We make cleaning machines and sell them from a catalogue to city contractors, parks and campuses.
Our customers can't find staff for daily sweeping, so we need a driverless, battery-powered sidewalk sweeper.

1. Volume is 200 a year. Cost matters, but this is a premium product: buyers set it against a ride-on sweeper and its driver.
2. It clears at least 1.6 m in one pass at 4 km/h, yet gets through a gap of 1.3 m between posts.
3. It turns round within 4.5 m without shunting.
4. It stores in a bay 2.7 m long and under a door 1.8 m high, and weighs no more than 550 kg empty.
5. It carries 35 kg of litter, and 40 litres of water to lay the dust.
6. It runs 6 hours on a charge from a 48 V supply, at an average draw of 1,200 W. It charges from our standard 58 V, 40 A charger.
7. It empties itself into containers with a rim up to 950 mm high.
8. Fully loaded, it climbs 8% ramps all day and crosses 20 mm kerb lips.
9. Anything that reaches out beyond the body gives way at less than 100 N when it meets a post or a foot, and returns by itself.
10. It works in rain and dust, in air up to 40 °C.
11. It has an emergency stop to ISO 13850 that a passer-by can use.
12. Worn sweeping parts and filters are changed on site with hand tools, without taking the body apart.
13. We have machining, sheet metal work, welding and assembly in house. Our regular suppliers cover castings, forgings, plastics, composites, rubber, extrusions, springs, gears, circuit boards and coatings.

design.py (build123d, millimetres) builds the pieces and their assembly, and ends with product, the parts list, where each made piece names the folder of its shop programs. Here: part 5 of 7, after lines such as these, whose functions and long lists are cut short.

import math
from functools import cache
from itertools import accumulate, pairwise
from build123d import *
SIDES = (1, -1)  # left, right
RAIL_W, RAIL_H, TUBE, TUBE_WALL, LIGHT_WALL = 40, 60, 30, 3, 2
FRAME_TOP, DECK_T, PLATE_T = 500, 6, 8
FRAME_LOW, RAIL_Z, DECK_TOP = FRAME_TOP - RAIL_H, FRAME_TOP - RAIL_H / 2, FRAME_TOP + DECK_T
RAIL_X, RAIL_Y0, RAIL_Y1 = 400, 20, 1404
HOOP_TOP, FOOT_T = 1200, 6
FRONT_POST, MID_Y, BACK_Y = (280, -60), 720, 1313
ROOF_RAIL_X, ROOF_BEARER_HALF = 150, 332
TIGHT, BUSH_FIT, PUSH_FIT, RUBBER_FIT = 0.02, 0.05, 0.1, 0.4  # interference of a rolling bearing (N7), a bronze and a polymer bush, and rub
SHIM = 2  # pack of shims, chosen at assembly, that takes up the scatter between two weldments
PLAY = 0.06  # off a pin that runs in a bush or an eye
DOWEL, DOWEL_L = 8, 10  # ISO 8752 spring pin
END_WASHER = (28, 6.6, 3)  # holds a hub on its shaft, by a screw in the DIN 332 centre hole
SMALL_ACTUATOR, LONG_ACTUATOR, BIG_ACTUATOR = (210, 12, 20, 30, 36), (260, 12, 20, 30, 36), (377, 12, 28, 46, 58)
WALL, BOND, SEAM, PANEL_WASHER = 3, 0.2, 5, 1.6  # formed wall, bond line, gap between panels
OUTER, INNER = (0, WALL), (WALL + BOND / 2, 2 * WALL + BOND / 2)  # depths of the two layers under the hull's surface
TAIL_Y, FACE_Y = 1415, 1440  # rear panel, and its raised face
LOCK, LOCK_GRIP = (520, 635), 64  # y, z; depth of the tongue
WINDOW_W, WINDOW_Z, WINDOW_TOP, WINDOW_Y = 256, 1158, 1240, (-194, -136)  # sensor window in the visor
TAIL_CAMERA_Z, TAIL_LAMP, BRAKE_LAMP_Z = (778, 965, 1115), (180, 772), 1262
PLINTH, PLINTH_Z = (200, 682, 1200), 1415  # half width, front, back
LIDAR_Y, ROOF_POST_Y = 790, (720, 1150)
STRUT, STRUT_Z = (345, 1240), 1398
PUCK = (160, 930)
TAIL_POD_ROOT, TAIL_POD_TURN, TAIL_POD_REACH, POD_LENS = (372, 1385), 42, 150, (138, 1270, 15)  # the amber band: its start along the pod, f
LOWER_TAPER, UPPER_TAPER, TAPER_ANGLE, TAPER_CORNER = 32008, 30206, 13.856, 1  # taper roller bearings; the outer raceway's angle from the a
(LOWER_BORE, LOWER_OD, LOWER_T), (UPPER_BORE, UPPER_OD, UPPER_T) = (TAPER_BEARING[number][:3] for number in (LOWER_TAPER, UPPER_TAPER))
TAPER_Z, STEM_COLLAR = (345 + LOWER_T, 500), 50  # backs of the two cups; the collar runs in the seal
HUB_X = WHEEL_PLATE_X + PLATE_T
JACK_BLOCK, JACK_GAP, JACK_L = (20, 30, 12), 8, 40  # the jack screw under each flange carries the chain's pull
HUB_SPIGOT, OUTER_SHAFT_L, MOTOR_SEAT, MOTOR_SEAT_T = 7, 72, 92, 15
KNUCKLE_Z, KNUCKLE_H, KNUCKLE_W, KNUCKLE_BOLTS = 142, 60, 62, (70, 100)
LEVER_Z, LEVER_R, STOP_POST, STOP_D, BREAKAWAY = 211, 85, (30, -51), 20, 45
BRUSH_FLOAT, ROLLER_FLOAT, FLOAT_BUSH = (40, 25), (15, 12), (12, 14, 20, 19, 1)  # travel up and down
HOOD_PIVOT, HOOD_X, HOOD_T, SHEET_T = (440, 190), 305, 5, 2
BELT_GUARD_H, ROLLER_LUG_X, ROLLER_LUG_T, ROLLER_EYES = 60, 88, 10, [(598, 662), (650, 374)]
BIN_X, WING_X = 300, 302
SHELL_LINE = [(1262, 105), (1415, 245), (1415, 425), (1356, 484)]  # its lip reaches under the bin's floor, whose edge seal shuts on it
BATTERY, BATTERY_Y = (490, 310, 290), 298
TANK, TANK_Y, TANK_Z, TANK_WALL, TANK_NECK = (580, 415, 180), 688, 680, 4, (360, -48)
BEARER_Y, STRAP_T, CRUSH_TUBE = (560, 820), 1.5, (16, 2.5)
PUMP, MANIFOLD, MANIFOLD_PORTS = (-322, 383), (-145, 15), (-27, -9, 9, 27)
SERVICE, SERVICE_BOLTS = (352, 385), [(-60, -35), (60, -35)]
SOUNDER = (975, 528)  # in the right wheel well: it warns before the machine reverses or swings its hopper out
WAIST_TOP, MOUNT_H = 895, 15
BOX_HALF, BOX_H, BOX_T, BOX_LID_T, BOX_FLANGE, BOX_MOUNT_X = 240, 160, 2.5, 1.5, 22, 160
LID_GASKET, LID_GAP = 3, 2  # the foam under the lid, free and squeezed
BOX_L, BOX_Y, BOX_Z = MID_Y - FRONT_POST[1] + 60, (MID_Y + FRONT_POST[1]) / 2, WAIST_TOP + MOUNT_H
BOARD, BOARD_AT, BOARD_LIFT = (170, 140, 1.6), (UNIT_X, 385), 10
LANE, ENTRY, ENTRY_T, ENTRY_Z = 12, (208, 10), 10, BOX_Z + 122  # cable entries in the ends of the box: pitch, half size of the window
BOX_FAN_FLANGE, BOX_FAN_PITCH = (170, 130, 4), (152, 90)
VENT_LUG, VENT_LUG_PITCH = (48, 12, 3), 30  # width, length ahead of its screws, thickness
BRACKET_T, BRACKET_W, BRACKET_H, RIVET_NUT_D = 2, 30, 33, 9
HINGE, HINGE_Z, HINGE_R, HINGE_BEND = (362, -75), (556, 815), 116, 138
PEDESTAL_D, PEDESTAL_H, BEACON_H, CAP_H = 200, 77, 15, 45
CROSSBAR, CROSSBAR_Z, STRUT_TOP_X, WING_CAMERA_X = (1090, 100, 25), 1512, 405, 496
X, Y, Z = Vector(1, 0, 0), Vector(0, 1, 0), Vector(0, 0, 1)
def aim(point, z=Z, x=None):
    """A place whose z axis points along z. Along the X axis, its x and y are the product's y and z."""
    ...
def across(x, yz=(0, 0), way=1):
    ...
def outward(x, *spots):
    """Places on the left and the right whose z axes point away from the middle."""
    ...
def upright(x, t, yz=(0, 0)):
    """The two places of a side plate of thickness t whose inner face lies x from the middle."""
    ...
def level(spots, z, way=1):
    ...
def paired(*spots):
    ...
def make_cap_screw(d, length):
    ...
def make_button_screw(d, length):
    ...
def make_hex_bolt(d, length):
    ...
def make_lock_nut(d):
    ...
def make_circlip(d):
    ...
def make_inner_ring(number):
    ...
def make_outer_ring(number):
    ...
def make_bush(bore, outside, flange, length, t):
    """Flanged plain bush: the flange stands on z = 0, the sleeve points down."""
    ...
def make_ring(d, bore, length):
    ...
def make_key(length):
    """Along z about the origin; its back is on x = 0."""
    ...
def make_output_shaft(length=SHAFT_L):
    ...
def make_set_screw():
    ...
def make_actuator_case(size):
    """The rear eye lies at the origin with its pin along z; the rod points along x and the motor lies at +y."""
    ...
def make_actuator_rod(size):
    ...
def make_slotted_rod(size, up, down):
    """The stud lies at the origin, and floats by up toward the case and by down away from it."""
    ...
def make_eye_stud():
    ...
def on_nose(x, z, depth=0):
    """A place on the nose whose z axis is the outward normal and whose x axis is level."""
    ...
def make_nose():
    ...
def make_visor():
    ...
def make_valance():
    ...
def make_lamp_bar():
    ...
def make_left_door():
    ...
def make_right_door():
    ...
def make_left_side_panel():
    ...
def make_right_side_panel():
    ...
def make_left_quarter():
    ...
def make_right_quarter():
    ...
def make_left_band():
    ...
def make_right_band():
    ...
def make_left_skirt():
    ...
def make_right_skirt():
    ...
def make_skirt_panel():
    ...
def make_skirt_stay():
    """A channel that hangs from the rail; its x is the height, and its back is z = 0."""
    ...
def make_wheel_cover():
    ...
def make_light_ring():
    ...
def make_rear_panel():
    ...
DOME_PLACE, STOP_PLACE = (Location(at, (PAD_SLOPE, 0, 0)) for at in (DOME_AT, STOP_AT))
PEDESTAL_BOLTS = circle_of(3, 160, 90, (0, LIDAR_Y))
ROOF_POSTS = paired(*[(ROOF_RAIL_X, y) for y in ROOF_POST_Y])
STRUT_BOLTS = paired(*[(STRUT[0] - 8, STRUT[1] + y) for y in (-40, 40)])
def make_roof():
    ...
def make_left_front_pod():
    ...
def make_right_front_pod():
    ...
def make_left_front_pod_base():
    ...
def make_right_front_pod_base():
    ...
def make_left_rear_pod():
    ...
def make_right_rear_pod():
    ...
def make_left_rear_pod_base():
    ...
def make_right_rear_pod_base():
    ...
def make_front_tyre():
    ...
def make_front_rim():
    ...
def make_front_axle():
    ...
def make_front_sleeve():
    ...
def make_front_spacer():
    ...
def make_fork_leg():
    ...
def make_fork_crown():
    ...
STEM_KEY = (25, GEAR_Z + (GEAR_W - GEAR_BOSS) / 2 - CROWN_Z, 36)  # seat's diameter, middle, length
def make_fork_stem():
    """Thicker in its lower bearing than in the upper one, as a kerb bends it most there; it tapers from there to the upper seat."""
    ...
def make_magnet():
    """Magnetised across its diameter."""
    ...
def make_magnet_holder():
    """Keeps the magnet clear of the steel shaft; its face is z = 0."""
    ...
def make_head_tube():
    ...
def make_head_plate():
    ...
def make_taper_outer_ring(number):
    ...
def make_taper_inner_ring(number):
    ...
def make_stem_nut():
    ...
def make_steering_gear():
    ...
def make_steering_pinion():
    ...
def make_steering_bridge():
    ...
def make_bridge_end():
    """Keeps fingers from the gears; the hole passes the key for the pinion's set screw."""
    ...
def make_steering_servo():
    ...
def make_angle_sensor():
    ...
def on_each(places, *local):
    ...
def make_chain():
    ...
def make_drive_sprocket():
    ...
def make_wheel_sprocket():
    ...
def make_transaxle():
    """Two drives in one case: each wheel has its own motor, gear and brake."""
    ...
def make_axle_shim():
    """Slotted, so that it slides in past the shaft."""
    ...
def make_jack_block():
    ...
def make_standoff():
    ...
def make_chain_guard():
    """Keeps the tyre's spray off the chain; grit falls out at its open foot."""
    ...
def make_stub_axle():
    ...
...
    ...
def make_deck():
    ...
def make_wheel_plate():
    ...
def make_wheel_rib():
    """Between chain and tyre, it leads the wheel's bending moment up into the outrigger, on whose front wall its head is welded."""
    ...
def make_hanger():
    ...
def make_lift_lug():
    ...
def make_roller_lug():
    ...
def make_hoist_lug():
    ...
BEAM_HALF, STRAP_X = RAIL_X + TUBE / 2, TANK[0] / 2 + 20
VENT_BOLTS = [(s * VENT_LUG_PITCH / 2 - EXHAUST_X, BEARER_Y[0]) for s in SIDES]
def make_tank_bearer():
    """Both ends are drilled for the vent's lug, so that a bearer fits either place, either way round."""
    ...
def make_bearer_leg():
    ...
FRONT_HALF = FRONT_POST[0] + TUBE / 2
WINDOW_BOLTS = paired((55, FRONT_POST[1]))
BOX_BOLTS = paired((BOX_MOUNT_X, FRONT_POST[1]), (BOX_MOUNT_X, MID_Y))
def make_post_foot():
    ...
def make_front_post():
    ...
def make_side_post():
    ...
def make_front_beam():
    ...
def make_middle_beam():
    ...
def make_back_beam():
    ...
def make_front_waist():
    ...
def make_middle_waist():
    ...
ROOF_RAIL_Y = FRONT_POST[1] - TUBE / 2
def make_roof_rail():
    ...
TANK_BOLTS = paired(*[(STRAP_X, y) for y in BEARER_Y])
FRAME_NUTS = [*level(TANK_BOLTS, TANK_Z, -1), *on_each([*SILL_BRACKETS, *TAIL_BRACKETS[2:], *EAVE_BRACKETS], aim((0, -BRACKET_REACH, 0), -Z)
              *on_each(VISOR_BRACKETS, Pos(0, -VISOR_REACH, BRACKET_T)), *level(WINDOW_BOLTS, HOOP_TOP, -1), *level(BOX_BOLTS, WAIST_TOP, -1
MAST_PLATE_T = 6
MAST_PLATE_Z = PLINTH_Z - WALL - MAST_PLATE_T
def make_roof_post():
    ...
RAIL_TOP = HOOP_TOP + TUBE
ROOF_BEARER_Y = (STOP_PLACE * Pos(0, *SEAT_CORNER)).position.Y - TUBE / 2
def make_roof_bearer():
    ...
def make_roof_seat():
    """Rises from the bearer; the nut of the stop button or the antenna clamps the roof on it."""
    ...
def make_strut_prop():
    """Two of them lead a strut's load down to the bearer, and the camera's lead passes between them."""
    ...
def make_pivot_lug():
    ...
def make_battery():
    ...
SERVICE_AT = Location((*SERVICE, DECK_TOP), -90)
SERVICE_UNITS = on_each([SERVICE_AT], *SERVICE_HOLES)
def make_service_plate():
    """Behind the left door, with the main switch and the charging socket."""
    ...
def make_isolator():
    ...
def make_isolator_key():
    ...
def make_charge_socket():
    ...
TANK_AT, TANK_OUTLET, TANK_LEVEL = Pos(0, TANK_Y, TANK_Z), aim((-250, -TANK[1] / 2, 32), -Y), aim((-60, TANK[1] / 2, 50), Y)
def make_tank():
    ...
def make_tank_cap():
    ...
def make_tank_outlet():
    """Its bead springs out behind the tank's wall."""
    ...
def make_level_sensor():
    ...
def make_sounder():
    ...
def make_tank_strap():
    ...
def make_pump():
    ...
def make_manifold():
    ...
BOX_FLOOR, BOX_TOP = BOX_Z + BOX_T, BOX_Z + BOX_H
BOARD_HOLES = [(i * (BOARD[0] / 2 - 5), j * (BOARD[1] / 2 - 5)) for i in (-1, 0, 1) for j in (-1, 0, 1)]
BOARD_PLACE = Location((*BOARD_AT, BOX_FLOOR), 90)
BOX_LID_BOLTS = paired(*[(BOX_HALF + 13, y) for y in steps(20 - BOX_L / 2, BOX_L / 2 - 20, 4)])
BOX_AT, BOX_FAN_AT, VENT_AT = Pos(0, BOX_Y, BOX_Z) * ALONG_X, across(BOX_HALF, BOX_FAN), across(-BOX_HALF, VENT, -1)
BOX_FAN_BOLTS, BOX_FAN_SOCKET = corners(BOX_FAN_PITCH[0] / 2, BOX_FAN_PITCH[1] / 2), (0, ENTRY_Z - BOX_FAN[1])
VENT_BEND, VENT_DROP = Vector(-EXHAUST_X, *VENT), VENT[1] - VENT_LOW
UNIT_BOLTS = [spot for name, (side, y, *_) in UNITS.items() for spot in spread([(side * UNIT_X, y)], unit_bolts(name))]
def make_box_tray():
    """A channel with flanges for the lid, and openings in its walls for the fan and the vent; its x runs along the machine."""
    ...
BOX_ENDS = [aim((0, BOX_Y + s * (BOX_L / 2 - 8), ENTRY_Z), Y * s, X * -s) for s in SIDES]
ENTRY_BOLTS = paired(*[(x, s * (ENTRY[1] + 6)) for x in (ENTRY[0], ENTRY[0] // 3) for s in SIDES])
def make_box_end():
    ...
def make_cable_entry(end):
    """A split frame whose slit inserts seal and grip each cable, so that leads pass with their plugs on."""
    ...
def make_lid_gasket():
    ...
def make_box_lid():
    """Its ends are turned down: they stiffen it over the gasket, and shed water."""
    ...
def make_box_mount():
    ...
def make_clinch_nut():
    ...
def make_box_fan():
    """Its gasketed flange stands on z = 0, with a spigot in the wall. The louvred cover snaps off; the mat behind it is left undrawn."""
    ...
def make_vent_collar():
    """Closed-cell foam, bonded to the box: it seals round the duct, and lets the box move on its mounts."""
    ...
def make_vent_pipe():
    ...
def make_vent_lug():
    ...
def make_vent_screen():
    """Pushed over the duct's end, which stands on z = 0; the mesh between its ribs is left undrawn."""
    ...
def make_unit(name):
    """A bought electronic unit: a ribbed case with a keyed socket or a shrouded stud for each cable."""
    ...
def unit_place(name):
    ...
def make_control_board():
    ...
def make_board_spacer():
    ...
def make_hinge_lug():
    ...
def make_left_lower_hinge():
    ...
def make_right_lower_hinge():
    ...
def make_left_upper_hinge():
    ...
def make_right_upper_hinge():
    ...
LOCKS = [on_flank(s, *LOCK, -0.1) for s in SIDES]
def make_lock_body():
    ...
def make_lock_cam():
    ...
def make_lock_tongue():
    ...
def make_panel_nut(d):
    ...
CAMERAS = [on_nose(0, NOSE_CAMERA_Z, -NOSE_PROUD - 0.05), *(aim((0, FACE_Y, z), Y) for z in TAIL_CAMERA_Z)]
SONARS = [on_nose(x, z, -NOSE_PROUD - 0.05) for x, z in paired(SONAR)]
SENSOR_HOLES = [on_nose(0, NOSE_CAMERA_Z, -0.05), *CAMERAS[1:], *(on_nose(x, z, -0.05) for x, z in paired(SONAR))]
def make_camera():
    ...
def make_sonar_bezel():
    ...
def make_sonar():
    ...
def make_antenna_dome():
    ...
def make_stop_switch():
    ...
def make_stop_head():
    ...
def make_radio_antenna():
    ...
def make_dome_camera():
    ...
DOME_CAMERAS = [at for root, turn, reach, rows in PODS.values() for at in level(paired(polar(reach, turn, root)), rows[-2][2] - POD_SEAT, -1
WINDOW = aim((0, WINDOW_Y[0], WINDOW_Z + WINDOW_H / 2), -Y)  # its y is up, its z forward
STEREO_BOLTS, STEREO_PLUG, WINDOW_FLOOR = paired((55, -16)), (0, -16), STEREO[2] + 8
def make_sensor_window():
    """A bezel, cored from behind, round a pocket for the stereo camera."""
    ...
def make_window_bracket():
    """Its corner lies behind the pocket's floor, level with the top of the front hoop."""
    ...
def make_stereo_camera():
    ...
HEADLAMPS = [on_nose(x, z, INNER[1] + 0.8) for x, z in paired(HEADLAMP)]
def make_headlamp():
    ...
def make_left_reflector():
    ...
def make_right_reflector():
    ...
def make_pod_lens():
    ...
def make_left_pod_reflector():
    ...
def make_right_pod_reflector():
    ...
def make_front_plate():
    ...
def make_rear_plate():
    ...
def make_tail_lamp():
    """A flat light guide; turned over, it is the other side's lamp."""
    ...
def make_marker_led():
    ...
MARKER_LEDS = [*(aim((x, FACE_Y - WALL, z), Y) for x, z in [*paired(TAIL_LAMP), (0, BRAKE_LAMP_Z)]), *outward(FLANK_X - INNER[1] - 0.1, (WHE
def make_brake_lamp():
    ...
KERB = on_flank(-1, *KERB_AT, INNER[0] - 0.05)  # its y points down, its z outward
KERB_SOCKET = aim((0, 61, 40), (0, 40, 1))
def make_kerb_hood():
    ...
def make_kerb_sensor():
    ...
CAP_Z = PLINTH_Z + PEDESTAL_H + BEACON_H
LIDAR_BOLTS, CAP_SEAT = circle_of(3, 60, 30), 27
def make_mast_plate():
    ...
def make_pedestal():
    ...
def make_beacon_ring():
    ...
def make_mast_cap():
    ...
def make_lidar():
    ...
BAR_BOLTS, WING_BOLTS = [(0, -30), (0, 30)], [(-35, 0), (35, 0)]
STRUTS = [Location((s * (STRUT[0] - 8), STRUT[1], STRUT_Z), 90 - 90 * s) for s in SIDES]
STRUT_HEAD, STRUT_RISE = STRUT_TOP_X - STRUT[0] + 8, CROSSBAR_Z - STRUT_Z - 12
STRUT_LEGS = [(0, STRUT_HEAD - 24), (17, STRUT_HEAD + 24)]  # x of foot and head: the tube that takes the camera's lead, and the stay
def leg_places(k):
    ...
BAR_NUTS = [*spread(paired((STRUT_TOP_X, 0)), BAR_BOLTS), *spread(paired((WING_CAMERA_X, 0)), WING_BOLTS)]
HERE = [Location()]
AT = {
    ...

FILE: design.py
    "Middle beam": [Pos(-BEAM_HALF, MID_Y, HOOP_TOP - TUBE / 2) * ALONG_X],
    "Back beam": [Pos(-BEAM_HALF, BACK_Y, HOOP_TOP - TUBE / 2) * ALONG_X],
    "Front waist": [Pos(TUBE - FRONT_HALF, FRONT_POST[1], WAIST_TOP - TUBE / 2) * ALONG_X],
    "Middle waist": [Pos(TUBE - BEAM_HALF, MID_Y, WAIST_TOP - TUBE / 2) * ALONG_X],
    "Roof rail": level(paired((ROOF_RAIL_X, ROOF_RAIL_Y)), HOOP_TOP + TUBE / 2),
    "Frame rivet nut": FRAME_NUTS,
    "Roof post": level(ROOF_POSTS, HOOP_TOP + TUBE),
    "Roof bearer": [Pos(-ROOF_BEARER_HALF, ROOF_BEARER_Y, RAIL_TOP + TUBE / 2) * ALONG_X],
    "Roof seat": [DOME_PLACE, STOP_PLACE],
    "Strut bearer": [Pos(-ROOF_BEARER_HALF, STRUT[1], RAIL_TOP + TUBE / 2) * ALONG_X],
    "Strut prop": [aim((s * (STRUT[0] - 8), STRUT[1] + way * (TUBE / 2 + 3) + 3 * s, RAIL_TOP + TUBE_WALL), Y * -s, X * s) for s in SIDES for way in SIDES],
    "Pivot lug": [upright(PIVOT_LUG_X, PIVOT_LUG_T, top)[k] * Rot(0, 0, turn) for k in (0, 1) for top, turn in zip(LINK_TOPS, (0, 180))],
    "Battery": [Pos(0, BATTERY_Y, DECK_TOP)],
    "Battery bolt": level(spread([(0, BATTERY_Y)], BATTERY_BOLTS), DECK_TOP + 4),
    "Battery nut": level(spread([(0, BATTERY_Y)], BATTERY_BOLTS), FRAME_TOP, -1),
    "Service plate": [SERVICE_AT],
    "Service screw": on_each([SERVICE_AT], *level(SERVICE_BOLTS, WALL)),
    "Isolator": SERVICE_UNITS[:1],
    "Isolator key": [SERVICE_UNITS[0] * Pos(0, 0, 16)],
    "Charge socket": SERVICE_UNITS[1:],
    "Tank": [TANK_AT],
    "Tank cap": [TANK_AT * Pos(*TANK_NECK, TANK[2] + 25)],
    "Tank outlet": [TANK_AT * TANK_OUTLET],
    "Level sensor": [TANK_AT * TANK_LEVEL],
    "Sounder": [across(-HUB_X, SOUNDER, -1)],
    "Tank strap": [Pos(0, y, TANK_Z) * ALONG_X for y in BEARER_Y],
    "Tank screw": level(TANK_BOLTS, TANK_Z + STRAP_T),
    "Pump": [Pos(*PUMP, DECK_TOP)],
    "Pump screw": level(spread([PUMP], PUMP_BOLTS), DECK_TOP + 4),
    "Manifold": [Pos(*MANIFOLD, DECK_TOP)],
    "Manifold screw": level(spread([MANIFOLD], MANIFOLD_BOLTS), DECK_TOP + 24),
    "Box tray": [BOX_AT],
    "Box end": BOX_ENDS,
    "Front entry": [BOX_ENDS[1] * Pos(0, 0, BOX_T)],
    "Rear entry": [BOX_ENDS[0] * Pos(0, 0, BOX_T)],
    "Entry screw": on_each(BOX_ENDS, *level(ENTRY_BOLTS, BOX_T + ENTRY_T)),
    "Entry nut": on_each(BOX_ENDS, *level(ENTRY_BOLTS, 0, -1)),
    "Box lid": [Pos(0, BOX_Y, BOX_TOP + LID_GAP)],
    "Lid gasket": [Pos(0, BOX_Y, BOX_TOP + LID_GAP - LID_GASKET)],
    "Box lid screw": level(spread([(0, BOX_Y)], BOX_LID_BOLTS), BOX_TOP + LID_GAP + BOX_LID_T),
    "Box lid nut": level(spread([(0, BOX_Y)], BOX_LID_BOLTS), BOX_TOP - BOX_T, -1),
    "Box mount": level(BOX_BOLTS, WAIST_TOP),
    "Box screw": level(BOX_BOLTS, BOX_FLOOR),
    "Box fan": [BOX_FAN_AT],
    "Box fan screw": on_each([BOX_FAN_AT], *level(BOX_FAN_BOLTS, BOX_FAN_FLANGE[2])),
    "Clinch nut": on_each([BOX_FAN_AT], *level(BOX_FAN_BOLTS, -BOX_T, -1)),
    "Vent collar": [VENT_AT],
    "Vent elbow": [aim(VENT_BEND, -X, Z)],
    "Vent pipe": [aim(VENT_BEND, Z, -X)],
    "Vent screen": [Pos(VENT_BEND - Z * VENT_DROP)],
    "Vent lug": [Pos(VENT_BEND.X, BEARER_Y[0], TANK_Z)],
    "Vent rivet nut": level(VENT_BOLTS, TANK_Z, -1),
    "Vent screw": level(VENT_BOLTS, TANK_Z + VENT_LUG[2]),
    "Computer": unit_place("Computer"),
    "Router": unit_place("Router"),
    "Network switch": unit_place("Network switch"),
    "Converter": unit_place("Converter"),
    "Brush driver": unit_place("Brush driver"),
    "Actuator driver": unit_place("Actuator driver"),
    "Steering driver": unit_place("Steering driver"),
    "Traction controller": unit_place("Traction controller"),
    "Contactor": unit_place("Contactor"),
    "Second contactor": unit_place("Second contactor"),
    "Fuse box": unit_place("Fuse box"),
    "Auxiliary fuse box": unit_place("Auxiliary fuse box"),
    "Safety relay": unit_place("Safety relay"),
    "Unit screw": level(UNIT_BOLTS, BOX_Z, -1),
    "Control board": [BOARD_PLACE * Pos(0, 0, BOARD_LIFT)],
    "Board spacer": on_each([BOARD_PLACE], *level(BOARD_HOLES, 0)),
    "Spacer screw": on_each([BOARD_PLACE], *level(BOARD_HOLES, -BOX_T, -1)),
    "Board screw": on_each([BOARD_PLACE], *level(BOARD_HOLES, BOARD_LIFT + BOARD[2])),
    "Hinge lug": [Location((s * HINGE[0], HINGE[1], z - PLATE_T * (s > 0)), (0, 90 - 90 * s, 0)) for s in SIDES for z in HINGE_Z],
    "Hinge pin": [Pos(s * HINGE[0], HINGE[1], z) for s in SIDES for z in HINGE_Z],
    "Left lower hinge": HERE,
    "Right lower hinge": HERE,
    "Left upper hinge": HERE,
    "Right upper hinge": HERE,
    "Lock body": LOCKS,
    "Lock nut": on_each(LOCKS, aim((0, 0, -WALL - 0.2), -Z)),
    "Lock cam": LOCKS,
    "Lock tongue": on_each(LOCKS, Pos(0, 0, -LOCK_GRIP - 3)),
    "Tongue screw": on_each(LOCKS, aim((0, 0, -LOCK_GRIP - 3), -Z)),
    "Camera": CAMERAS,
    "Panel nut": on_each([*SENSOR_HOLES, *on_each([DOME_PLACE, STOP_PLACE], Pos(0, 0, 0.1 - WALL)), KERB * KERB_SOCKET, *SERVICE_UNITS], aim((0, 0, -WALL - 0.2), -Z)),
    "Sonar bezel": SONARS,
    "Sonar": on_each(SONARS, Pos(0, 0, 9)),
    "Antenna dome": [DOME_PLACE],
    "Stop switch": [STOP_PLACE],
    "Stop head": [STOP_PLACE * Pos(0, 0, 18)],
    "Radio antenna": level(paired(PUCK), PLINTH_Z),

    "Dome camera": DOME_CAMERAS,
    "Pod nut": on_each(DOME_CAMERAS, aim((0, 0, -WALL), -Z)),
    "Sensor window": [WINDOW],
    "Window bracket": [Pos(0, WINDOW_Y[0] + WINDOW_FLOOR + WALL, HOOP_TOP)],
    "Window screw": level(WINDOW_BOLTS, HOOP_TOP + BRACKET_T),
    "Stereo camera": [WINDOW * Pos(0, 0, -WINDOW_FLOOR)],
    "Stereo screw": on_each([WINDOW], *level(STEREO_BOLTS, -WINDOW_FLOOR - WALL - BRACKET_T, -1)),
    "Headlamp": HEADLAMPS,
    "Left reflector": HERE,
    "Right reflector": HERE,
    "Left pod reflector": HERE,
    "Right pod reflector": HERE,
    "Pod lens": [Location((s * TAIL_POD_ROOT[0], TAIL_POD_ROOT[1], 0), 90 - s * (90 - TAIL_POD_TURN)) for s in SIDES],
    "Front plate": [on_nose(0, 413, INNER[0] - 0.05)],
    "Rear plate": [aim((0, SHELL_LINE[1][0], 345), Y)],
    "Tail lamp": [aim((s * TAIL_LAMP[0], FACE_Y + 5 + 5 * s, TAIL_LAMP[1]), Y * -s, X * s) for s in SIDES],
    "Marker LED": MARKER_LEDS,
    "Brake lamp": [aim((0, FACE_Y, BRAKE_LAMP_Z), Y)],
    "Kerb hood": [KERB],
    "Kerb sensor": [KERB * KERB_SOCKET],
    "Mast plate": [Pos(0, LIDAR_Y, MAST_PLATE_Z)],
    "Mast grommet": level([(0, LIDAR_Y)], MAST_PLATE_Z, -1),
    "Cable grommet": level(paired(PUCK), MAST_PLATE_Z, -1),
    "Strut grommet": level(paired((STRUT[0] - 8, STRUT[1])), STRUT_Z - WALL - 6, -1),
    "Roof screw": level(ROOF_POSTS, PLINTH_Z + PANEL_WASHER),
    "Panel washer": [*(aim((s * RAIL_X, TAIL_Y, RAIL_Z), Y) for s in SIDES), *level(ROOF_POSTS, PLINTH_Z)],
    "Pedestal": [Pos(0, LIDAR_Y, PLINTH_Z)],
    "Beacon ring": [Pos(0, LIDAR_Y, CAP_Z - BEACON_H)],
    "Beacon LED": [Pos(0, LIDAR_Y, CAP_Z - BEACON_H + 2)],
    "Mast cap": [Pos(0, LIDAR_Y, CAP_Z)],
    "Mast screw": level(PEDESTAL_BOLTS, CAP_Z + CAP_SEAT),
    "Lidar": [Pos(0, LIDAR_Y, CAP_Z + CAP_H)],
    "Lidar screw": level(spread([(0, LIDAR_Y)], LIDAR_BOLTS), CAP_Z + CAP_H - 8, -1),
    "Strut foot": STRUTS,
    "Strut head": on_each(STRUTS, Pos(STRUT_HEAD, 0, STRUT_RISE + 6)),
    "Strut liner": on_each(STRUTS, Pos(STRUT_LEGS[0][1], 0, STRUT_RISE + 6)),
    "Strut tube": leg_places(0),
    "Strut stay": leg_places(1),
    "Strut screw": level(STRUT_BOLTS, STRUT_Z + 6),
    "Strut plate": level(paired((STRUT[0] - 8, STRUT[1])), STRUT_Z - WALL - 6),
    "Crossbar": [Pos(0, STRUT[1], CROSSBAR_Z + CROSSBAR[2] / 2)],
    "Rivet nut": level(spread([(0, STRUT[1])], BAR_NUTS), CROSSBAR_Z),
    "Crossbar screw": level(spread(paired((STRUT_TOP_X, STRUT[1])), BAR_BOLTS), CROSSBAR_Z - 6, -1),
    "Crossbar plug": outward(CROSSBAR[0] / 2, (STRUT[1], CROSSBAR_Z + CROSSBAR[2] / 2)),
    "Wing camera": level(paired((WING_CAMERA_X, STRUT[1])), CROSSBAR_Z, -1),
    "Wing camera screw": level(spread(paired((WING_CAMERA_X, STRUT[1])), WING_BOLTS), CROSSBAR_Z - 44, -1),
}
FURTHER_USES = {  # the same piece serves in other places too; those copies follow its own
    "Frame rivet nut": "Skirt rivet nut, Vent rivet nut",
    "Servo screw": "Pinion end screw, Brush end screw",
    "Strut screw": "Skirt screw, Door screw",
    "Service screw": "Clip screw",
    "Pillar screw": "Guide screw",
    "Tank screw": "Pump screw, Window screw, Vent screw",
    "Bridge screw": "Idler screw",
    "Guard rim screw": "Entry screw",
    "Unit screw": "Chain guard screw, Box fan screw",
    "Panel screw": "Deck screw, Eave screw, Visor screw",
    "Lid screw": "Fan screw",
    "Board screw": "Spacer screw",
    "Encoder screw": "Arm sensor screw",
    "Eye circlip": "Swing circlip",
    "Clevis circlip": "Bin circlip",
    "Deck nut": "Foot nut",
    "Box lid nut": "Entry nut",
    "Panel nut": "Pod nut, Fill nut",
    "End washer": "Brush washer",
    "Dowel": "Idler dowel",
    "Spring post": "Relief post",
    "Contactor": "Second contactor",
    "Hood seal": "Floor seal",
    "Exhaust duct": "Exhaust pipe, Vent elbow",
    "Lid lug": "Clamp keeper",
    "Hoist lug": "Spring lug",
    "Roof bearer": "Strut bearer",
}
COPIES = {name: [f"{name}-{k + 1}" for k in range(len(places))] for name, places in AT.items()}
for piece_name, uses in FURTHER_USES.items():
    for use in uses.split(", "):
        COPIES[use] = [f"{piece_name}-{len(AT[piece_name]) + k + 1}" for k in range(len(AT[use]))]
        AT[piece_name] = [*AT[piece_name], *AT.pop(use)]


if __name__ == "__main__":
    assembly = Compound(children=[
        *[at * make_nose() for at in AT["Nose"]],  # Nose
        *[at * make_visor() for at in AT["Visor"]],  # Visor
        *[at * make_valance() for at in AT["Valance"]],  # Valance
        *[at * make_lamp_bar() for at in AT["Lamp bar"]],  # Lamp bar
        *[at * make_left_door() for at in AT["Left door"]],  # Left door
        *[at * make_right_door() for at in AT["Right door"]],  # Right door
        *[at * make_left_side_panel() for at in AT["Left side panel"]],  # Left side panel
        *[at * make_right_side_panel() for at in AT["Right side panel"]],  # Right side panel
        *[at * make_left_quarter() for at in AT["Left quarter"]],  # Left quarter
        *[at * make_right_quarter() for at in AT["Right quarter"]],  # Right quarter
        *[at * make_left_band() for at in AT["Left band"]],  # Left band
        *[at * make_right_band() for at in AT["Right band"]],  # Right band
        *[at * make_left_skirt() for at in AT["Left skirt"]],  # Left skirt
        *[at * make_right_skirt() for at in AT["Right skirt"]],  # Right skirt
        *[at * make_skirt_panel() for at in AT["Skirt panel"]],  # Skirt panel
        *[at * make_skirt_stay() for at in AT["Skirt stay"]],  # Skirt stay
        *[at * make_wheel_cover() for at in AT["Wheel cover"]],  # Wheel cover
        *[at * make_light_ring() for at in AT["Light ring"]],  # Light ring
        *[at * make_rear_panel() for at in AT["Rear panel"]],  # Rear panel
        *[at * make_roof() for at in AT["Roof"]],  # Roof
        *[at * make_left_front_pod() for at in AT["Left front pod"]],  # Left front pod
        *[at * make_right_front_pod() for at in AT["Right front pod"]],  # Right front pod
        *[at * make_left_front_pod_base() for at in AT["Left front pod base"]],  # Left front pod base
        *[at * make_right_front_pod_base() for at in AT["Right front pod base"]],  # Right front pod base
        *[at * make_left_rear_pod() for at in AT["Left rear pod"]],  # Left rear pod
        *[at * make_right_rear_pod() for at in AT["Right rear pod"]],  # Right rear pod
        *[at * make_left_rear_pod_base() for at in AT["Left rear pod base"]],  # Left rear pod base
        *[at * make_right_rear_pod_base() for at in AT["Right rear pod base"]],  # Right rear pod base
        *[at * make_front_tyre() for at in AT["Front tyre"]],  # Front tyre
        *[at * make_front_rim() for at in AT["Front rim"]],  # Front rim
        *[at * make_inner_ring(6204) for at in AT["Front bearing inner"]],  # Front bearing inner
        *[at * make_outer_ring(6204) for at in AT["Front bearing outer"]],  # Front bearing outer
        *[at * make_front_axle() for at in AT["Front axle"]],  # Front axle
        *[at * make_front_sleeve() for at in AT["Front sleeve"]],  # Front sleeve
        *[at * make_front_spacer() for at in AT["Front spacer"]],  # Front spacer
        *[at * make_ring(30, 17, 3) for at in AT["Axle washer"]],  # Axle washer
        *[at * make_lock_nut(16) for at in AT["Axle nut"]],  # Axle nut
        *[at * make_fork_leg() for at in AT["Fork leg"]],  # Fork leg
        *[at * make_fork_crown() for at in AT["Fork crown"]],  # Fork crown
        *[at * make_fork_stem() for at in AT["Fork stem"]],  # Fork stem
        *[at * make_key(STEM_KEY[2]) for at in AT["Stem key"]],  # Stem key
        *[at * make_circlip(25) for at in AT["Stem circlip"]],  # Stem circlip
        *[at * make_magnet() for at in AT["Stem magnet"]],  # Stem magnet
        *[at * make_magnet_holder() for at in AT["Magnet holder"]],  # Magnet holder
        *[at * make_head_tube() for at in AT["Head tube"]],  # Head tube
        *[at * make_head_plate() for at in AT["Head plate"]],  # Head plate
        *[at * make_hex_bolt(10, 100) for at in AT["Head bolt"]],  # Head bolt
        *[at * make_lock_nut(10) for at in AT["Head nut"]],  # Head nut
        *[at * make_taper_outer_ring(LOWER_TAPER) for at in AT["Lower steering cup"]],  # Lower steering cup
        *[at * make_taper_inner_ring(LOWER_TAPER) for at in AT["Lower steering cone"]],  # Lower steering cone
        *[at * make_taper_outer_ring(UPPER_TAPER) for at in AT["Steering cup"]],  # Steering cup
        *[at * make_taper_inner_ring(UPPER_TAPER) for at in AT["Steering cone"]],  # Steering cone
        *[at * make_ring(LOWER_OD, STEM_COLLAR, 8) for at in AT["Stem seal"]],  # Stem seal
        *[at * make_stem_nut() for at in AT["Stem nut"]],  # Stem nut
        *[at * make_steering_gear() for at in AT["Steering gear"]],  # Steering gear
        *[at * make_steering_pinion() for at in AT["Steering pinion"]],  # Steering pinion
        *[at * make_set_screw() for at in AT["Pinion set screw"]],  # Pinion set screw
        *[at * make_ring(*END_WASHER) for at in AT["End washer"]],  # End washer
        *[at * make_steering_bridge() for at in AT["Steering bridge"]],  # Steering bridge
        *[at * make_cap_screw(6, 10) for at in AT["Bridge screw"]],  # Bridge screw
        *[at * make_ring(DOWEL + PUSH_FIT, 5, DOWEL_L) for at in AT["Dowel"]],  # Dowel
        *[at * make_bridge_end() for at in AT["Bridge end"]],  # Bridge end
        *[at * make_steering_servo() for at in AT["Steering servo"]],  # Steering servo
        *[at * make_output_shaft() for at in AT["Steering servo shaft"]],  # Steering servo shaft
        *[at * make_button_screw(6, 16) for at in AT["Servo screw"]],  # Servo screw
        *[at * make_angle_sensor() for at in AT["Steering encoder"]],  # Steering encoder
        *[at * make_button_screw(4, 20) for at in AT["Encoder screw"]],  # Encoder screw
        *[at * make_chain() for at in AT["Chain"]],  # Chain
        *[at * make_drive_sprocket() for at in AT["Drive sprocket"]],  # Drive sprocket
        *[at * make_set_screw() for at in AT["Sprocket set screw"]],  # Sprocket set screw
        *[at * make_wheel_sprocket() for at in AT["Wheel sprocket"]],  # Wheel sprocket
        *[at * make_cap_screw(6, 20) for at in AT["Sprocket screw"]],  # Sprocket screw
        *[at * make_transaxle() for at in AT["Transaxle"]],  # Transaxle
        *[at * make_output_shaft() for at in AT["Half shaft"]],  # Half shaft
        *[at * make_button_screw(8, 20) for at in AT["Transaxle screw"]],  # Transaxle screw
        *[at * make_axle_shim() for at in AT["Axle shim"]],  # Axle shim
        *[at * make_jack_block() for at in AT["Jack block"]],  # Jack block
        *[at * make_hex_bolt(8, JACK_L) for at in AT["Jack screw"]],  # Jack screw
        *[at * make_chain_guard() for at in AT["Chain guard"]],  # Chain guard
        *[at * make_standoff() for at in AT["Chain guard spacer"]],  # Chain guard spacer
        *[at * make_stub_axle() for at in AT["Stub axle"]],  # Stub axle
        *[at * make_wheel_hub() for at in AT["Wheel hub"]],  # Wheel hub
        *[at * make_hub_sleeve() for at in AT["Hub sleeve"]],  # Hub sleeve
        *[at * make_inner_ring(6205) for at in AT["Hub bearing inner"]],  # Hub bearing inner
        *[at * make_outer_ring(6205) for at in AT["Hub bearing outer"]],  # Hub bearing outer
        *[at * make_hub_washer() for at in AT["Hub washer"]],  # Hub washer
        *[at * make_lock_nut(16) for at in AT["Hub nut"]],  # Hub nut
        *[at * make_rear_tyre() for at in AT["Rear tyre"]],  # Rear tyre
        *[at * make_rear_rim() for at in AT["Rear rim"]],  # Rear rim
        *[at * make_hex_bolt(12, 20) for at in AT["Wheel bolt"]],  # Wheel bolt
        *[at * make_lift_link() for at in AT["Lift link"]],  # Lift link
        *[at * make_bush(12, 14 + PUSH_FIT, 20, 4, 1) for at in AT["Lift bush"]],  # Lift bush
        *[at * make_lift_pin() for at in AT["Lift pin"]],  # Lift pin
        *[at * make_circlip(12) for at in AT["Lift circlip"]],  # Lift circlip
        *[at * make_carrier_base() for at in AT["Carrier base"]],  # Carrier base
        *[at * make_motor_seat() for at in AT["Motor seat"]],  # Motor seat
        *[at * make_carrier_rib() for at in AT["Carrier rib"]],  # Carrier rib
        *[at * make_carrier_cheek() for at in AT["Carrier cheek"]],  # Carrier cheek
        *[at * make_eye_stud() for at in AT["Eye stud"]],  # Eye stud
        *[at * make_circlip(12) for at in AT["Eye circlip"]],  # Eye circlip
        *[at * make_actuator_case(LONG_ACTUATOR) for at in AT["Lift actuator"]],  # Lift actuator
        *[at * make_slotted_rod(LONG_ACTUATOR, *BRUSH_FLOAT) for at in AT["Lift rod"]],  # Lift rod
        *[at * make_king_pin() for at in AT["King pin"]],  # King pin
        *[at * make_lock_nut(16) for at in AT["King nut"]],  # King nut
        *[at * make_circlip(20) for at in AT["King circlip"]],  # King circlip
        *[at * make_magnet() for at in AT["King magnet"]],  # King magnet
        *[at * make_inner_ring(6204) for at in AT["King bearing inner"]],  # King bearing inner
        *[at * make_outer_ring(6204) for at in AT["King bearing outer"]],  # King bearing outer
        *[at * make_king_sleeve() for at in AT["King sleeve"]],  # King sleeve
        *[at * make_king_spacer() for at in AT["King spacer"]],  # King spacer
        *[at * make_knuckle() for at in AT["Knuckle"]],  # Knuckle
        *[at * make_arm() for at in AT["Arm"]],  # Arm
        *[at * make_hex_bolt(8, 20) for at in AT["Arm bolt"]],  # Arm bolt
        *[at * make_hose_clip() for at in AT["Hose clip"]],  # Hose clip
        *[at * make_arm_tie() for at in AT["Arm tie"]],  # Arm tie
        *[at * make_arm_plate() for at in AT["Arm plate"]],  # Arm plate
        *[at * make_spring_post() for at in AT["Spring post"]],  # Spring post
        *[at * make_swing_lever() for at in AT["Swing lever"]],  # Swing lever
        *[at * make_lever_hub() for at in AT["Lever hub"]],  # Lever hub
        *[at * make_ring(23 + BUSH_FIT, 20 + PLAY, 30) for at in AT["Lever bush"]],  # Lever bush
        *[at * make_stop_post() for at in AT["Stop post"]],  # Stop post
        *[at * make_end_post() for at in AT["End post"]],  # End post
        *[at * make_ring(2 * (-STOP_POST[1] - KNUCKLE_W / 2), STOP_D - RUBBER_FIT, 24) for at in AT["Stop buffer"]],  # Stop buffer
        *[at * make_breakaway_spring() for at in AT["Breakaway spring"]],  # Breakaway spring
        *[at * make_swing_post() for at in AT["Swing post"]],  # Swing post
        *[at * make_actuator_case(SMALL_ACTUATOR) for at in AT["Swing actuator"]],  # Swing actuator
        *[at * make_actuator_rod(SMALL_ACTUATOR) for at in AT["Swing rod"]],  # Swing rod
        *[at * make_sensor_strap() for at in AT["Sensor strap"]],  # Sensor strap
        *[at * make_button_screw(5, 12) for at in AT["Strap screw"]],  # Strap screw
        *[at * make_angle_sensor() for at in AT["Arm sensor"]],  # Arm sensor
        *[at * make_disc_motor() for at in AT["Disc motor"]],  # Disc motor
        *[at * make_output_shaft() for at in AT["Disc motor shaft"]],  # Disc motor shaft
        *[at * make_output_shaft(OUTER_SHAFT_L) for at in AT["Long motor shaft"]],  # Long motor shaft
        *[at * make_disc_motor_cap() for at in AT["Disc motor cap"]],  # Disc motor cap
        *[at * make_button_screw(6, 25) for at in AT["Inner motor screw"]],  # Inner motor screw
        *[at * make_button_screw(6, 25) for at in AT["Outer motor screw"]],  # Outer motor screw
        *[at * make_brush_hub() for at in AT["Brush hub"]],  # Brush hub
        *[at * make_set_screw() for at in AT["Brush set screw"]],  # Brush set screw
        *[at * make_brush_plate() for at in AT["Brush plate"]],  # Brush plate
        *[at * make_bristles() for at in AT["Bristles"]],  # Bristles
        *[at * make_hex_bolt(8, 25) for at in AT["Brush bolt"]],  # Brush bolt
        *[at * make_guard_carrier() for at in AT["Guard carrier"]],  # Guard carrier
        *[at * make_inner_ring(6910) for at in AT["Guard bearing inner"]],  # Guard bearing inner
        *[at * make_outer_ring(6910) for at in AT["Guard bearing outer"]],  # Guard bearing outer
        *[at * make_circlip(50) for at in AT["Guard circlip"]],  # Guard circlip
        *[at * make_guard_hub() for at in AT["Guard hub"]],  # Guard hub
        *[at * make_guard_disc() for at in AT["Guard disc"]],  # Guard disc
        *[at * make_button_screw(5, 12) for at in AT["Guard hub screw"]],  # Guard hub screw
        *[at * make_guard_tyre() for at in AT["Guard tyre"]],  # Guard tyre
        *[at * make_bush(5.3, 7.8, 14, 5, 1) for at in AT["Guard rim spacer"]],  # Guard rim spacer
        *[at * make_button_screw(5, 20) for at in AT["Guard rim screw"]],  # Guard rim screw
        *[at * make_lock_nut(5) for at in AT["Guard rim nut"]],  # Guard rim nut
        *[at * make_nozzle() for at in AT["Nozzle"]],  # Nozzle
        *[at * make_belt_guard() for at in AT["Belt guard"]],  # Belt guard
        *[at * make_ring(12, 5.3, BELT_GUARD_H) for at in AT["Belt guard spacer"]],  # Belt guard spacer
        *[at * make_cap_screw(5, 70) for at in AT["Belt guard screw"]],  # Belt guard screw
        *[at * make_hood_drive_side() for at in AT["Hood drive side"]],  # Hood drive side
        *[at * make_hood_idler_side() for at in AT["Hood idler side"]],  # Hood idler side
        *[at * make_idler_plate() for at in AT["Idler plate"]],  # Idler plate
        *[at * make_hood() for at in AT["Hood"]],  # Hood
        *[at * make_hood_lug() for at in AT["Hood lug"]],  # Hood lug
        *[at * make_actuator_case(SMALL_ACTUATOR) for at in AT["Roller actuator"]],  # Roller actuator
        *[at * make_slotted_rod(SMALL_ACTUATOR, *ROLLER_FLOAT) for at in AT["Roller rod"]],  # Roller rod
        *[at * make_bush(*FLOAT_BUSH) for at in AT["Float bush"]],  # Float bush
        *[at * make_relief_spring() for at in AT["Relief spring"]],  # Relief spring
        *[at * make_roller_relief_spring() for at in AT["Roller relief spring"]],  # Roller relief spring
        *[at * make_hood_bush() for at in AT["Hood bush"]],  # Hood bush
        *[at * make_ring(18, 12, SHIM) for at in AT["Hood shim"]],  # Hood shim
        *[at * make_shoulder_screw(12, 12) for at in AT["Hood pivot"]],  # Hood pivot
        *[at * make_pivot_jam_nut() for at in AT["Pivot jam nut"]],  # Pivot jam nut
        *[at * make_roller_housing() for at in AT["Roller housing"]],  # Roller housing
        *[at * make_cap_screw(5, 12) for at in AT["Housing screw"]],  # Housing screw
        *[at * make_inner_ring(6204) for at in AT["Roller bearing inner"]],  # Roller bearing inner
        *[at * make_outer_ring(6204) for at in AT["Roller bearing outer"]],  # Roller bearing outer
        *[at * make_roller_shaft() for at in AT["Roller shaft"]],  # Roller shaft
        *[at * make_key(ROLLER_KEY[2]) for at in AT["Roller key"]],  # Roller key
        *[at * make_ring(8 + PUSH_FIT, 5, 48) for at in AT["Drive pin"]],  # Drive pin
        *[at * make_roller_core() for at in AT["Roller core"]],  # Roller core
        *[at * make_roller_collar() for at in AT["Roller collar"]],  # Roller collar
        *[at * make_roller_bristles() for at in AT["Roller bristles"]],  # Roller bristles
        *[at * make_roller_motor() for at in AT["Roller motor"]],  # Roller motor
        *[at * make_output_shaft() for at in AT["Roller motor shaft"]],  # Roller motor shaft
        *[at * make_button_screw(6, 16) for at in AT["Roller motor screw"]],  # Roller motor screw
        *[at * make_pulley(0) for at in AT["Motor pulley"]],  # Motor pulley
        *[at * make_pulley(1) for at in AT["Roller pulley"]],  # Roller pulley
        *[at * make_set_screw() for at in AT["Pulley set screw"]],  # Pulley set screw
        *[at * make_belt() for at in AT["Belt"]],  # Belt
        *[at * make_cross_flap() for at in AT["Cross flap"]],  # Cross flap
        *[at * make_top_flap() for at in AT["Top flap"]],  # Top flap
        *[at * make_cross_strip() for at in AT["Cross strip"]],  # Cross strip
        *[at * make_button_screw(5, 16) for at in AT["Cross flap screw"]],  # Cross flap screw
        *[at * make_lock_nut(5) for at in AT["Flap nut"]],  # Flap nut
        *[at * make_side_flap() for at in AT["Side flap"]],  # Side flap
        *[at * make_side_strip() for at in AT["Side strip"]],  # Side strip
        *[at * make_button_screw(5, 12) for at in AT["Side flap screw"]],  # Side flap screw
        *[at * make_bin_side() for at in AT["Bin side"]],  # Bin side
        *[at * make_bin_floor() for at in AT["Bin floor"]],  # Bin floor
        *[at * make_bin_boss() for at in AT["Bin boss"]],  # Bin boss
        *[at * make_bin_pad() for at in AT["Bin pad"]],  # Bin pad
        *[at * make_bush(12, 14 + PUSH_FIT, 20, 8, 1) for at in AT["Bin bush"]],  # Bin bush
        *[at * make_bin_pin() for at in AT["Bin pin"]],  # Bin pin
        *[at * make_hopper_shell() for at in AT["Hopper shell"]],  # Hopper shell
        *[at * make_hopper_wing() for at in AT["Hopper wing"]],  # Hopper wing
        *[at * make_actuator_case(LONG_ACTUATOR) for at in AT["Tip actuator"]],  # Tip actuator
        *[at * make_actuator_rod(LONG_ACTUATOR) for at in AT["Tip rod"]],  # Tip rod
        *[at * make_short_boss() for at in AT["Short boss"]],  # Short boss
        *[at * make_long_boss() for at in AT["Long boss"]],  # Long boss
        *[at * make_link_sleeve() for at in AT["Link sleeve"]],  # Link sleeve
        *[at * make_hex_bolt(10, 40) for at in AT["Link bolt"]],  # Link bolt
        *[at * make_bush(20, 23 + PUSH_FIT, 30, PLATE_T, 1.5) for at in AT["Link bush"]],  # Link bush
        *[at * make_straight_link() for at in AT["Straight link"]],  # Straight link
        *[at * make_bent_link() for at in AT["Bent link"]],  # Bent link
        *[at * make_hoist_crank() for at in AT["Hoist crank"]],  # Hoist crank
        *[at * make_guide_tube() for at in AT["Guide tube"]],  # Guide tube
        *[at * make_hoist_tube() for at in AT["Hoist tube"]],  # Hoist tube
        *[at * make_guide_bush() for at in AT["Guide bush"]],  # Guide bush
        *[at * make_hoist_bush() for at in AT["Hoist bush"]],  # Hoist bush
        *[at * make_pivot_pin() for at in AT["Pivot pin"]],  # Pivot pin
        *[at * make_ring(28, 20, SHIM) for at in AT["Pivot shim"]],  # Pivot shim
        *[at * make_button_screw(6, 16) for at in AT["Pivot screw"]],  # Pivot screw
        *[at * make_actuator_case(BIG_ACTUATOR) for at in AT["Hoist actuator"]],  # Hoist actuator
        *[at * make_actuator_rod(BIG_ACTUATOR) for at in AT["Hoist rod"]],  # Hoist rod
        *[at * make_clevis_pin() for at in AT["Clevis pin"]],  # Clevis pin
        *[at * make_circlip(12) for at in AT["Clevis circlip"]],  # Clevis circlip
        *[at * make_duct_side() for at in AT["Duct side"]],  # Duct side
        *[at * make_duct_front() for at in AT["Duct front"]],  # Duct front
        *[at * make_sonar() for at in AT["Fill sensor"]],  # Fill sensor
        *[at * make_duct_back() for at in AT["Duct back"]],  # Duct back
        *[at * make_edge_seal(520) for at in AT["Mouth seal"]],  # Mouth seal
        *[at * make_edge_seal(2 * (BIN_X - SHEET_T)) for at in AT["Hood seal"]],  # Hood seal
        *[at * make_filter_frame() for at in AT["Filter frame"]],  # Filter frame
        *[at * make_filter() for at in AT["Filter"]],  # Filter
        *[at * make_filter_clamp() for at in AT["Filter clamp"]],  # Filter clamp
        *[at * make_shaker_pad() for at in AT["Shaker pad"]],  # Shaker pad
        *[at * make_thumb_screw() for at in AT["Filter screw"]],  # Filter screw
        *[at * make_shaker() for at in AT["Shaker"]],  # Shaker
        *[at * make_button_screw(5, 10) for at in AT["Shaker screw"]],  # Shaker screw
        *[at * make_filter_lid() for at in AT["Filter lid"]],  # Filter lid
        *[at * make_bush(6.5, 12 + RUBBER_FIT, 17, 5, 2) for at in AT["Lid grommet"]],  # Lid grommet
        *[at * make_button_screw(6, 10) for at in AT["Lid screw"]],  # Lid screw
        *[at * make_lid_end() for at in AT["Lid end"]],  # Lid end
        *[at * make_lid_lug() for at in AT["Lid lug"]],  # Lid lug
        *[at * make_filter_door() for at in AT["Filter door"]],  # Filter door
        *[at * make_door_gasket() for at in AT["Door gasket"]],  # Door gasket
        *[at * make_fan() for at in AT["Fan"]],  # Fan
        *[at * make_exhaust_duct() for at in AT["Exhaust duct"]],  # Exhaust duct
        *[at * make_panel_bracket() for at in AT["Panel bracket"]],  # Panel bracket
        *[at * make_button_screw(6, 10) for at in AT["Panel screw"]],  # Panel screw
        *[at * make_deck_bracket() for at in AT["Deck bracket"]],  # Deck bracket
        *[at * make_eave_bracket() for at in AT["Eave bracket"]],  # Eave bracket
        *[at * make_visor_bracket() for at in AT["Visor bracket"]],  # Visor bracket
        *[at * make_rail() for at in AT["Rail"]],  # Rail
        *[at * make_rail_cap() for at in AT["Rail cap"]],  # Rail cap
        *[at * make_button_screw(6, 12) for at in AT["Pillar screw"]],  # Pillar screw
        *[at * make_cross_member() for at in AT["Cross member"]],  # Cross member
        *[at * make_horn() for at in AT["Horn"]],  # Horn
        *[at * make_crush_tube() for at in AT["Crush tube"]],  # Crush tube
        *[at * make_outrigger() for at in AT["Outrigger"]],  # Outrigger
        *[at * make_deck() for at in AT["Deck"]],  # Deck
        *[at * make_bush(74, 80 + RUBBER_FIT, 90, DECK_T + 2, 2) for at in AT["Deck grommet"]],  # Deck grommet
        *[at * make_wheel_plate() for at in AT["Wheel plate"]],  # Wheel plate
        *[at * make_wheel_rib() for at in AT["Wheel rib"]],  # Wheel rib
        *[at * make_bin_guide() for at in AT["Bin guide"]],  # Bin guide
        *[at * make_hanger() for at in AT["Hanger"]],  # Hanger
        *[at * make_lift_lug() for at in AT["Lift lug"]],  # Lift lug
        *[at * make_roller_lug() for at in AT["Roller lug"]],  # Roller lug
        *[at * make_hoist_lug() for at in AT["Hoist lug"]],  # Hoist lug
        *[at * make_tank_bearer() for at in AT["Tank bearer"]],  # Tank bearer
        *[at * make_bearer_leg() for at in AT["Bearer leg"]],  # Bearer leg
        *[at * make_post_foot() for at in AT["Post foot"]],  # Post foot
        *[at * make_hex_bolt(10, 25) for at in AT["Deck bolt"]],  # Deck bolt
        *[at * make_lock_nut(10) for at in AT["Deck nut"]],  # Deck nut
        *[at * make_hex_bolt(10, 80) for at in AT["Foot bolt"]],  # Foot bolt
        *[at * make_front_post() for at in AT["Front post"]],  # Front post
        *[at * make_side_post() for at in AT["Side post"]],  # Side post
        *[at * make_front_beam() for at in AT["Front beam"]],  # Front beam
        *[at * make_middle_beam() for at in AT["Middle beam"]],  # Middle beam
        *[at * make_back_beam() for at in AT["Back beam"]],  # Back beam
        *[at * make_front_waist() for at in AT["Front waist"]],  # Front waist
        *[at * make_middle_waist() for at in AT["Middle waist"]],  # Middle waist
        *[at * make_roof_rail() for at in AT["Roof rail"]],  # Roof rail
        *[at * make_ring(RIVET_NUT_D, 6, 13) for at in AT["Frame rivet nut"]],  # Frame rivet nut
        *[at * make_roof_post() for at in AT["Roof post"]],  # Roof post
        *[at * make_roof_bearer() for at in AT["Roof bearer"]],  # Roof bearer
        *[at * make_roof_seat() for at in AT["Roof seat"]],  # Roof seat
        *[at * make_strut_prop() for at in AT["Strut prop"]],  # Strut prop
        *[at * make_pivot_lug() for at in AT["Pivot lug"]],  # Pivot lug

        *[at * make_battery() for at in AT["Battery"]],  # Battery
        *[at * make_hex_bolt(8, 20) for at in AT["Battery bolt"]],  # Battery bolt
        *[at * make_lock_nut(8) for at in AT["Battery nut"]],  # Battery nut
        *[at * make_service_plate() for at in AT["Service plate"]],  # Service plate
        *[at * make_button_screw(6, 10) for at in AT["Service screw"]],  # Service screw
        *[at * make_isolator() for at in AT["Isolator"]],  # Isolator
        *[at * make_isolator_key() for at in AT["Isolator key"]],  # Isolator key
        *[at * make_charge_socket() for at in AT["Charge socket"]],  # Charge socket
        *[at * make_tank() for at in AT["Tank"]],  # Tank
        *[at * make_tank_cap() for at in AT["Tank cap"]],  # Tank cap
        *[at * make_tank_outlet() for at in AT["Tank outlet"]],  # Tank outlet
        *[at * make_level_sensor() for at in AT["Level sensor"]],  # Level sensor
        *[at * make_sounder() for at in AT["Sounder"]],  # Sounder
        *[at * make_tank_strap() for at in AT["Tank strap"]],  # Tank strap
        *[at * make_button_screw(6, 10) for at in AT["Tank screw"]],  # Tank screw
        *[at * make_pump() for at in AT["Pump"]],  # Pump
        *[at * make_manifold() for at in AT["Manifold"]],  # Manifold
        *[at * make_button_screw(6, 30) for at in AT["Manifold screw"]],  # Manifold screw
        *[at * make_box_tray() for at in AT["Box tray"]],  # Box tray
        *[at * make_box_end() for at in AT["Box end"]],  # Box end
        *[at * make_cable_entry(-1) for at in AT["Front entry"]],  # Front entry
        *[at * make_cable_entry(1) for at in AT["Rear entry"]],  # Rear entry
        *[at * make_box_lid() for at in AT["Box lid"]],  # Box lid
        *[at * make_lid_gasket() for at in AT["Lid gasket"]],  # Lid gasket
        *[at * make_button_screw(5, 16) for at in AT["Box lid screw"]],  # Box lid screw
        *[at * make_lock_nut(5) for at in AT["Box lid nut"]],  # Box lid nut
        *[at * make_box_mount() for at in AT["Box mount"]],  # Box mount
        *[at * make_button_screw(6, 8) for at in AT["Box screw"]],  # Box screw
        *[at * make_box_fan() for at in AT["Box fan"]],  # Box fan
        *[at * make_clinch_nut() for at in AT["Clinch nut"]],  # Clinch nut
        *[at * make_vent_collar() for at in AT["Vent collar"]],  # Vent collar
        *[at * make_vent_pipe() for at in AT["Vent pipe"]],  # Vent pipe
        *[at * make_vent_screen() for at in AT["Vent screen"]],  # Vent screen
        *[at * make_vent_lug() for at in AT["Vent lug"]],  # Vent lug
        *[at * make_unit("Computer") for at in AT["Computer"]],  # Computer
        *[at * make_unit("Router") for at in AT["Router"]],  # Router
        *[at * make_unit("Network switch") for at in AT["Network switch"]],  # Network switch
        *[at * make_unit("Converter") for at in AT["Converter"]],  # Converter
        *[at * make_unit("Brush driver") for at in AT["Brush driver"]],  # Brush driver
        *[at * make_unit("Actuator driver") for at in AT["Actuator driver"]],  # Actuator driver
        *[at * make_unit("Steering driver") for at in AT["Steering driver"]],  # Steering driver
        *[at * make_unit("Traction controller") for at in AT["Traction controller"]],  # Traction controller
        *[at * make_unit("Contactor") for at in AT["Contactor"]],  # Contactor
        *[at * make_unit("Fuse box") for at in AT["Fuse box"]],  # Fuse box
        *[at * make_unit("Auxiliary fuse box") for at in AT["Auxiliary fuse box"]],  # Auxiliary fuse box
        *[at * make_unit("Safety relay") for at in AT["Safety relay"]],  # Safety relay
        *[at * make_button_screw(5, 10) for at in AT["Unit screw"]],  # Unit screw
        *[at * make_control_board() for at in AT["Control board"]],  # Control board
        *[at * make_board_spacer() for at in AT["Board spacer"]],  # Board spacer
        *[at * make_cap_screw(3, 6) for at in AT["Board screw"]],  # Board screw
        *[at * make_hinge_lug() for at in AT["Hinge lug"]],  # Hinge lug
        *[at * make_shoulder_screw(8, 16) for at in AT["Hinge pin"]],  # Hinge pin
        *[at * make_left_lower_hinge() for at in AT["Left lower hinge"]],  # Left lower hinge
        *[at * make_right_lower_hinge() for at in AT["Right lower hinge"]],  # Right lower hinge
        *[at * make_left_upper_hinge() for at in AT["Left upper hinge"]],  # Left upper hinge
        *[at * make_right_upper_hinge() for at in AT["Right upper hinge"]],  # Right upper hinge
        *[at * make_lock_body() for at in AT["Lock body"]],  # Lock body
        *[at * make_panel_nut(19) for at in AT["Lock nut"]],  # Lock nut
        *[at * make_lock_cam() for at in AT["Lock cam"]],  # Lock cam
        *[at * make_lock_tongue() for at in AT["Lock tongue"]],  # Lock tongue
        *[at * make_button_screw(6, 8) for at in AT["Tongue screw"]],  # Tongue screw
        *[at * make_camera() for at in AT["Camera"]],  # Camera
        *[at * make_panel_nut(22) for at in AT["Panel nut"]],  # Panel nut
        *[at * make_sonar_bezel() for at in AT["Sonar bezel"]],  # Sonar bezel
        *[at * make_sonar() for at in AT["Sonar"]],  # Sonar
        *[at * make_antenna_dome() for at in AT["Antenna dome"]],  # Antenna dome
        *[at * make_stop_switch() for at in AT["Stop switch"]],  # Stop switch
        *[at * make_stop_head() for at in AT["Stop head"]],  # Stop head
        *[at * make_radio_antenna() for at in AT["Radio antenna"]],  # Radio antenna
        *[at * make_dome_camera() for at in AT["Dome camera"]],  # Dome camera
        *[at * make_sensor_window() for at in AT["Sensor window"]],  # Sensor window
        *[at * make_window_bracket() for at in AT["Window bracket"]],  # Window bracket
        *[at * make_stereo_camera() for at in AT["Stereo camera"]],  # Stereo camera
        *[at * make_button_screw(5, 12) for at in AT["Stereo screw"]],  # Stereo screw
        *[at * make_headlamp() for at in AT["Headlamp"]],  # Headlamp
        *[at * make_left_reflector() for at in AT["Left reflector"]],  # Left reflector
        *[at * make_right_reflector() for at in AT["Right reflector"]],  # Right reflector
        *[at * make_left_pod_reflector() for at in AT["Left pod reflector"]],  # Left pod reflector
        *[at * make_right_pod_reflector() for at in AT["Right pod reflector"]],  # Right pod reflector
        *[at * make_pod_lens() for at in AT["Pod lens"]],  # Pod lens
        *[at * make_front_plate() for at in AT["Front plate"]],  # Front plate
        *[at * make_rear_plate() for at in AT["Rear plate"]],  # Rear plate
        *[at * make_tail_lamp() for at in AT["Tail lamp"]],  # Tail lamp
        *[at * make_marker_led() for at in AT["Marker LED"]],  # Marker LED
        *[at * make_brake_lamp() for at in AT["Brake lamp"]],  # Brake lamp
        *[at * make_kerb_hood() for at in AT["Kerb hood"]],  # Kerb hood
        *[at * make_kerb_sensor() for at in AT["Kerb sensor"]],  # Kerb sensor
        *[at * make_mast_plate() for at in AT["Mast plate"]],  # Mast plate
        *[at * make_bush(20, 24 + RUBBER_FIT, 30, MAST_PLATE_T, 2) for at in AT["Mast grommet"]],  # Mast grommet
        *[at * make_bush(6.5, 12 + RUBBER_FIT, 17, MAST_PLATE_T, 2) for at in AT["Cable grommet"]],  # Cable grommet
        *[at * make_bush(6.5, 12 + RUBBER_FIT, 17, WALL + 12, 2) for at in AT["Strut grommet"]],  # Strut grommet
        *[at * make_button_screw(6, 20) for at in AT["Roof screw"]],  # Roof screw
        *[at * make_ring(18, 6.4, PANEL_WASHER) for at in AT["Panel washer"]],  # Panel washer
        *[at * make_pedestal() for at in AT["Pedestal"]],  # Pedestal
        *[at * make_beacon_ring() for at in AT["Beacon ring"]],  # Beacon ring
        *[at * make_ring(129.9, 122, 10) for at in AT["Beacon LED"]],  # Beacon LED
        *[at * make_mast_cap() for at in AT["Mast cap"]],  # Mast cap
        *[at * make_cap_screw(6, 130) for at in AT["Mast screw"]],  # Mast screw
        *[at * make_lidar() for at in AT["Lidar"]],  # Lidar
        *[at * make_cap_screw(5, 16) for at in AT["Lidar screw"]],  # Lidar screw
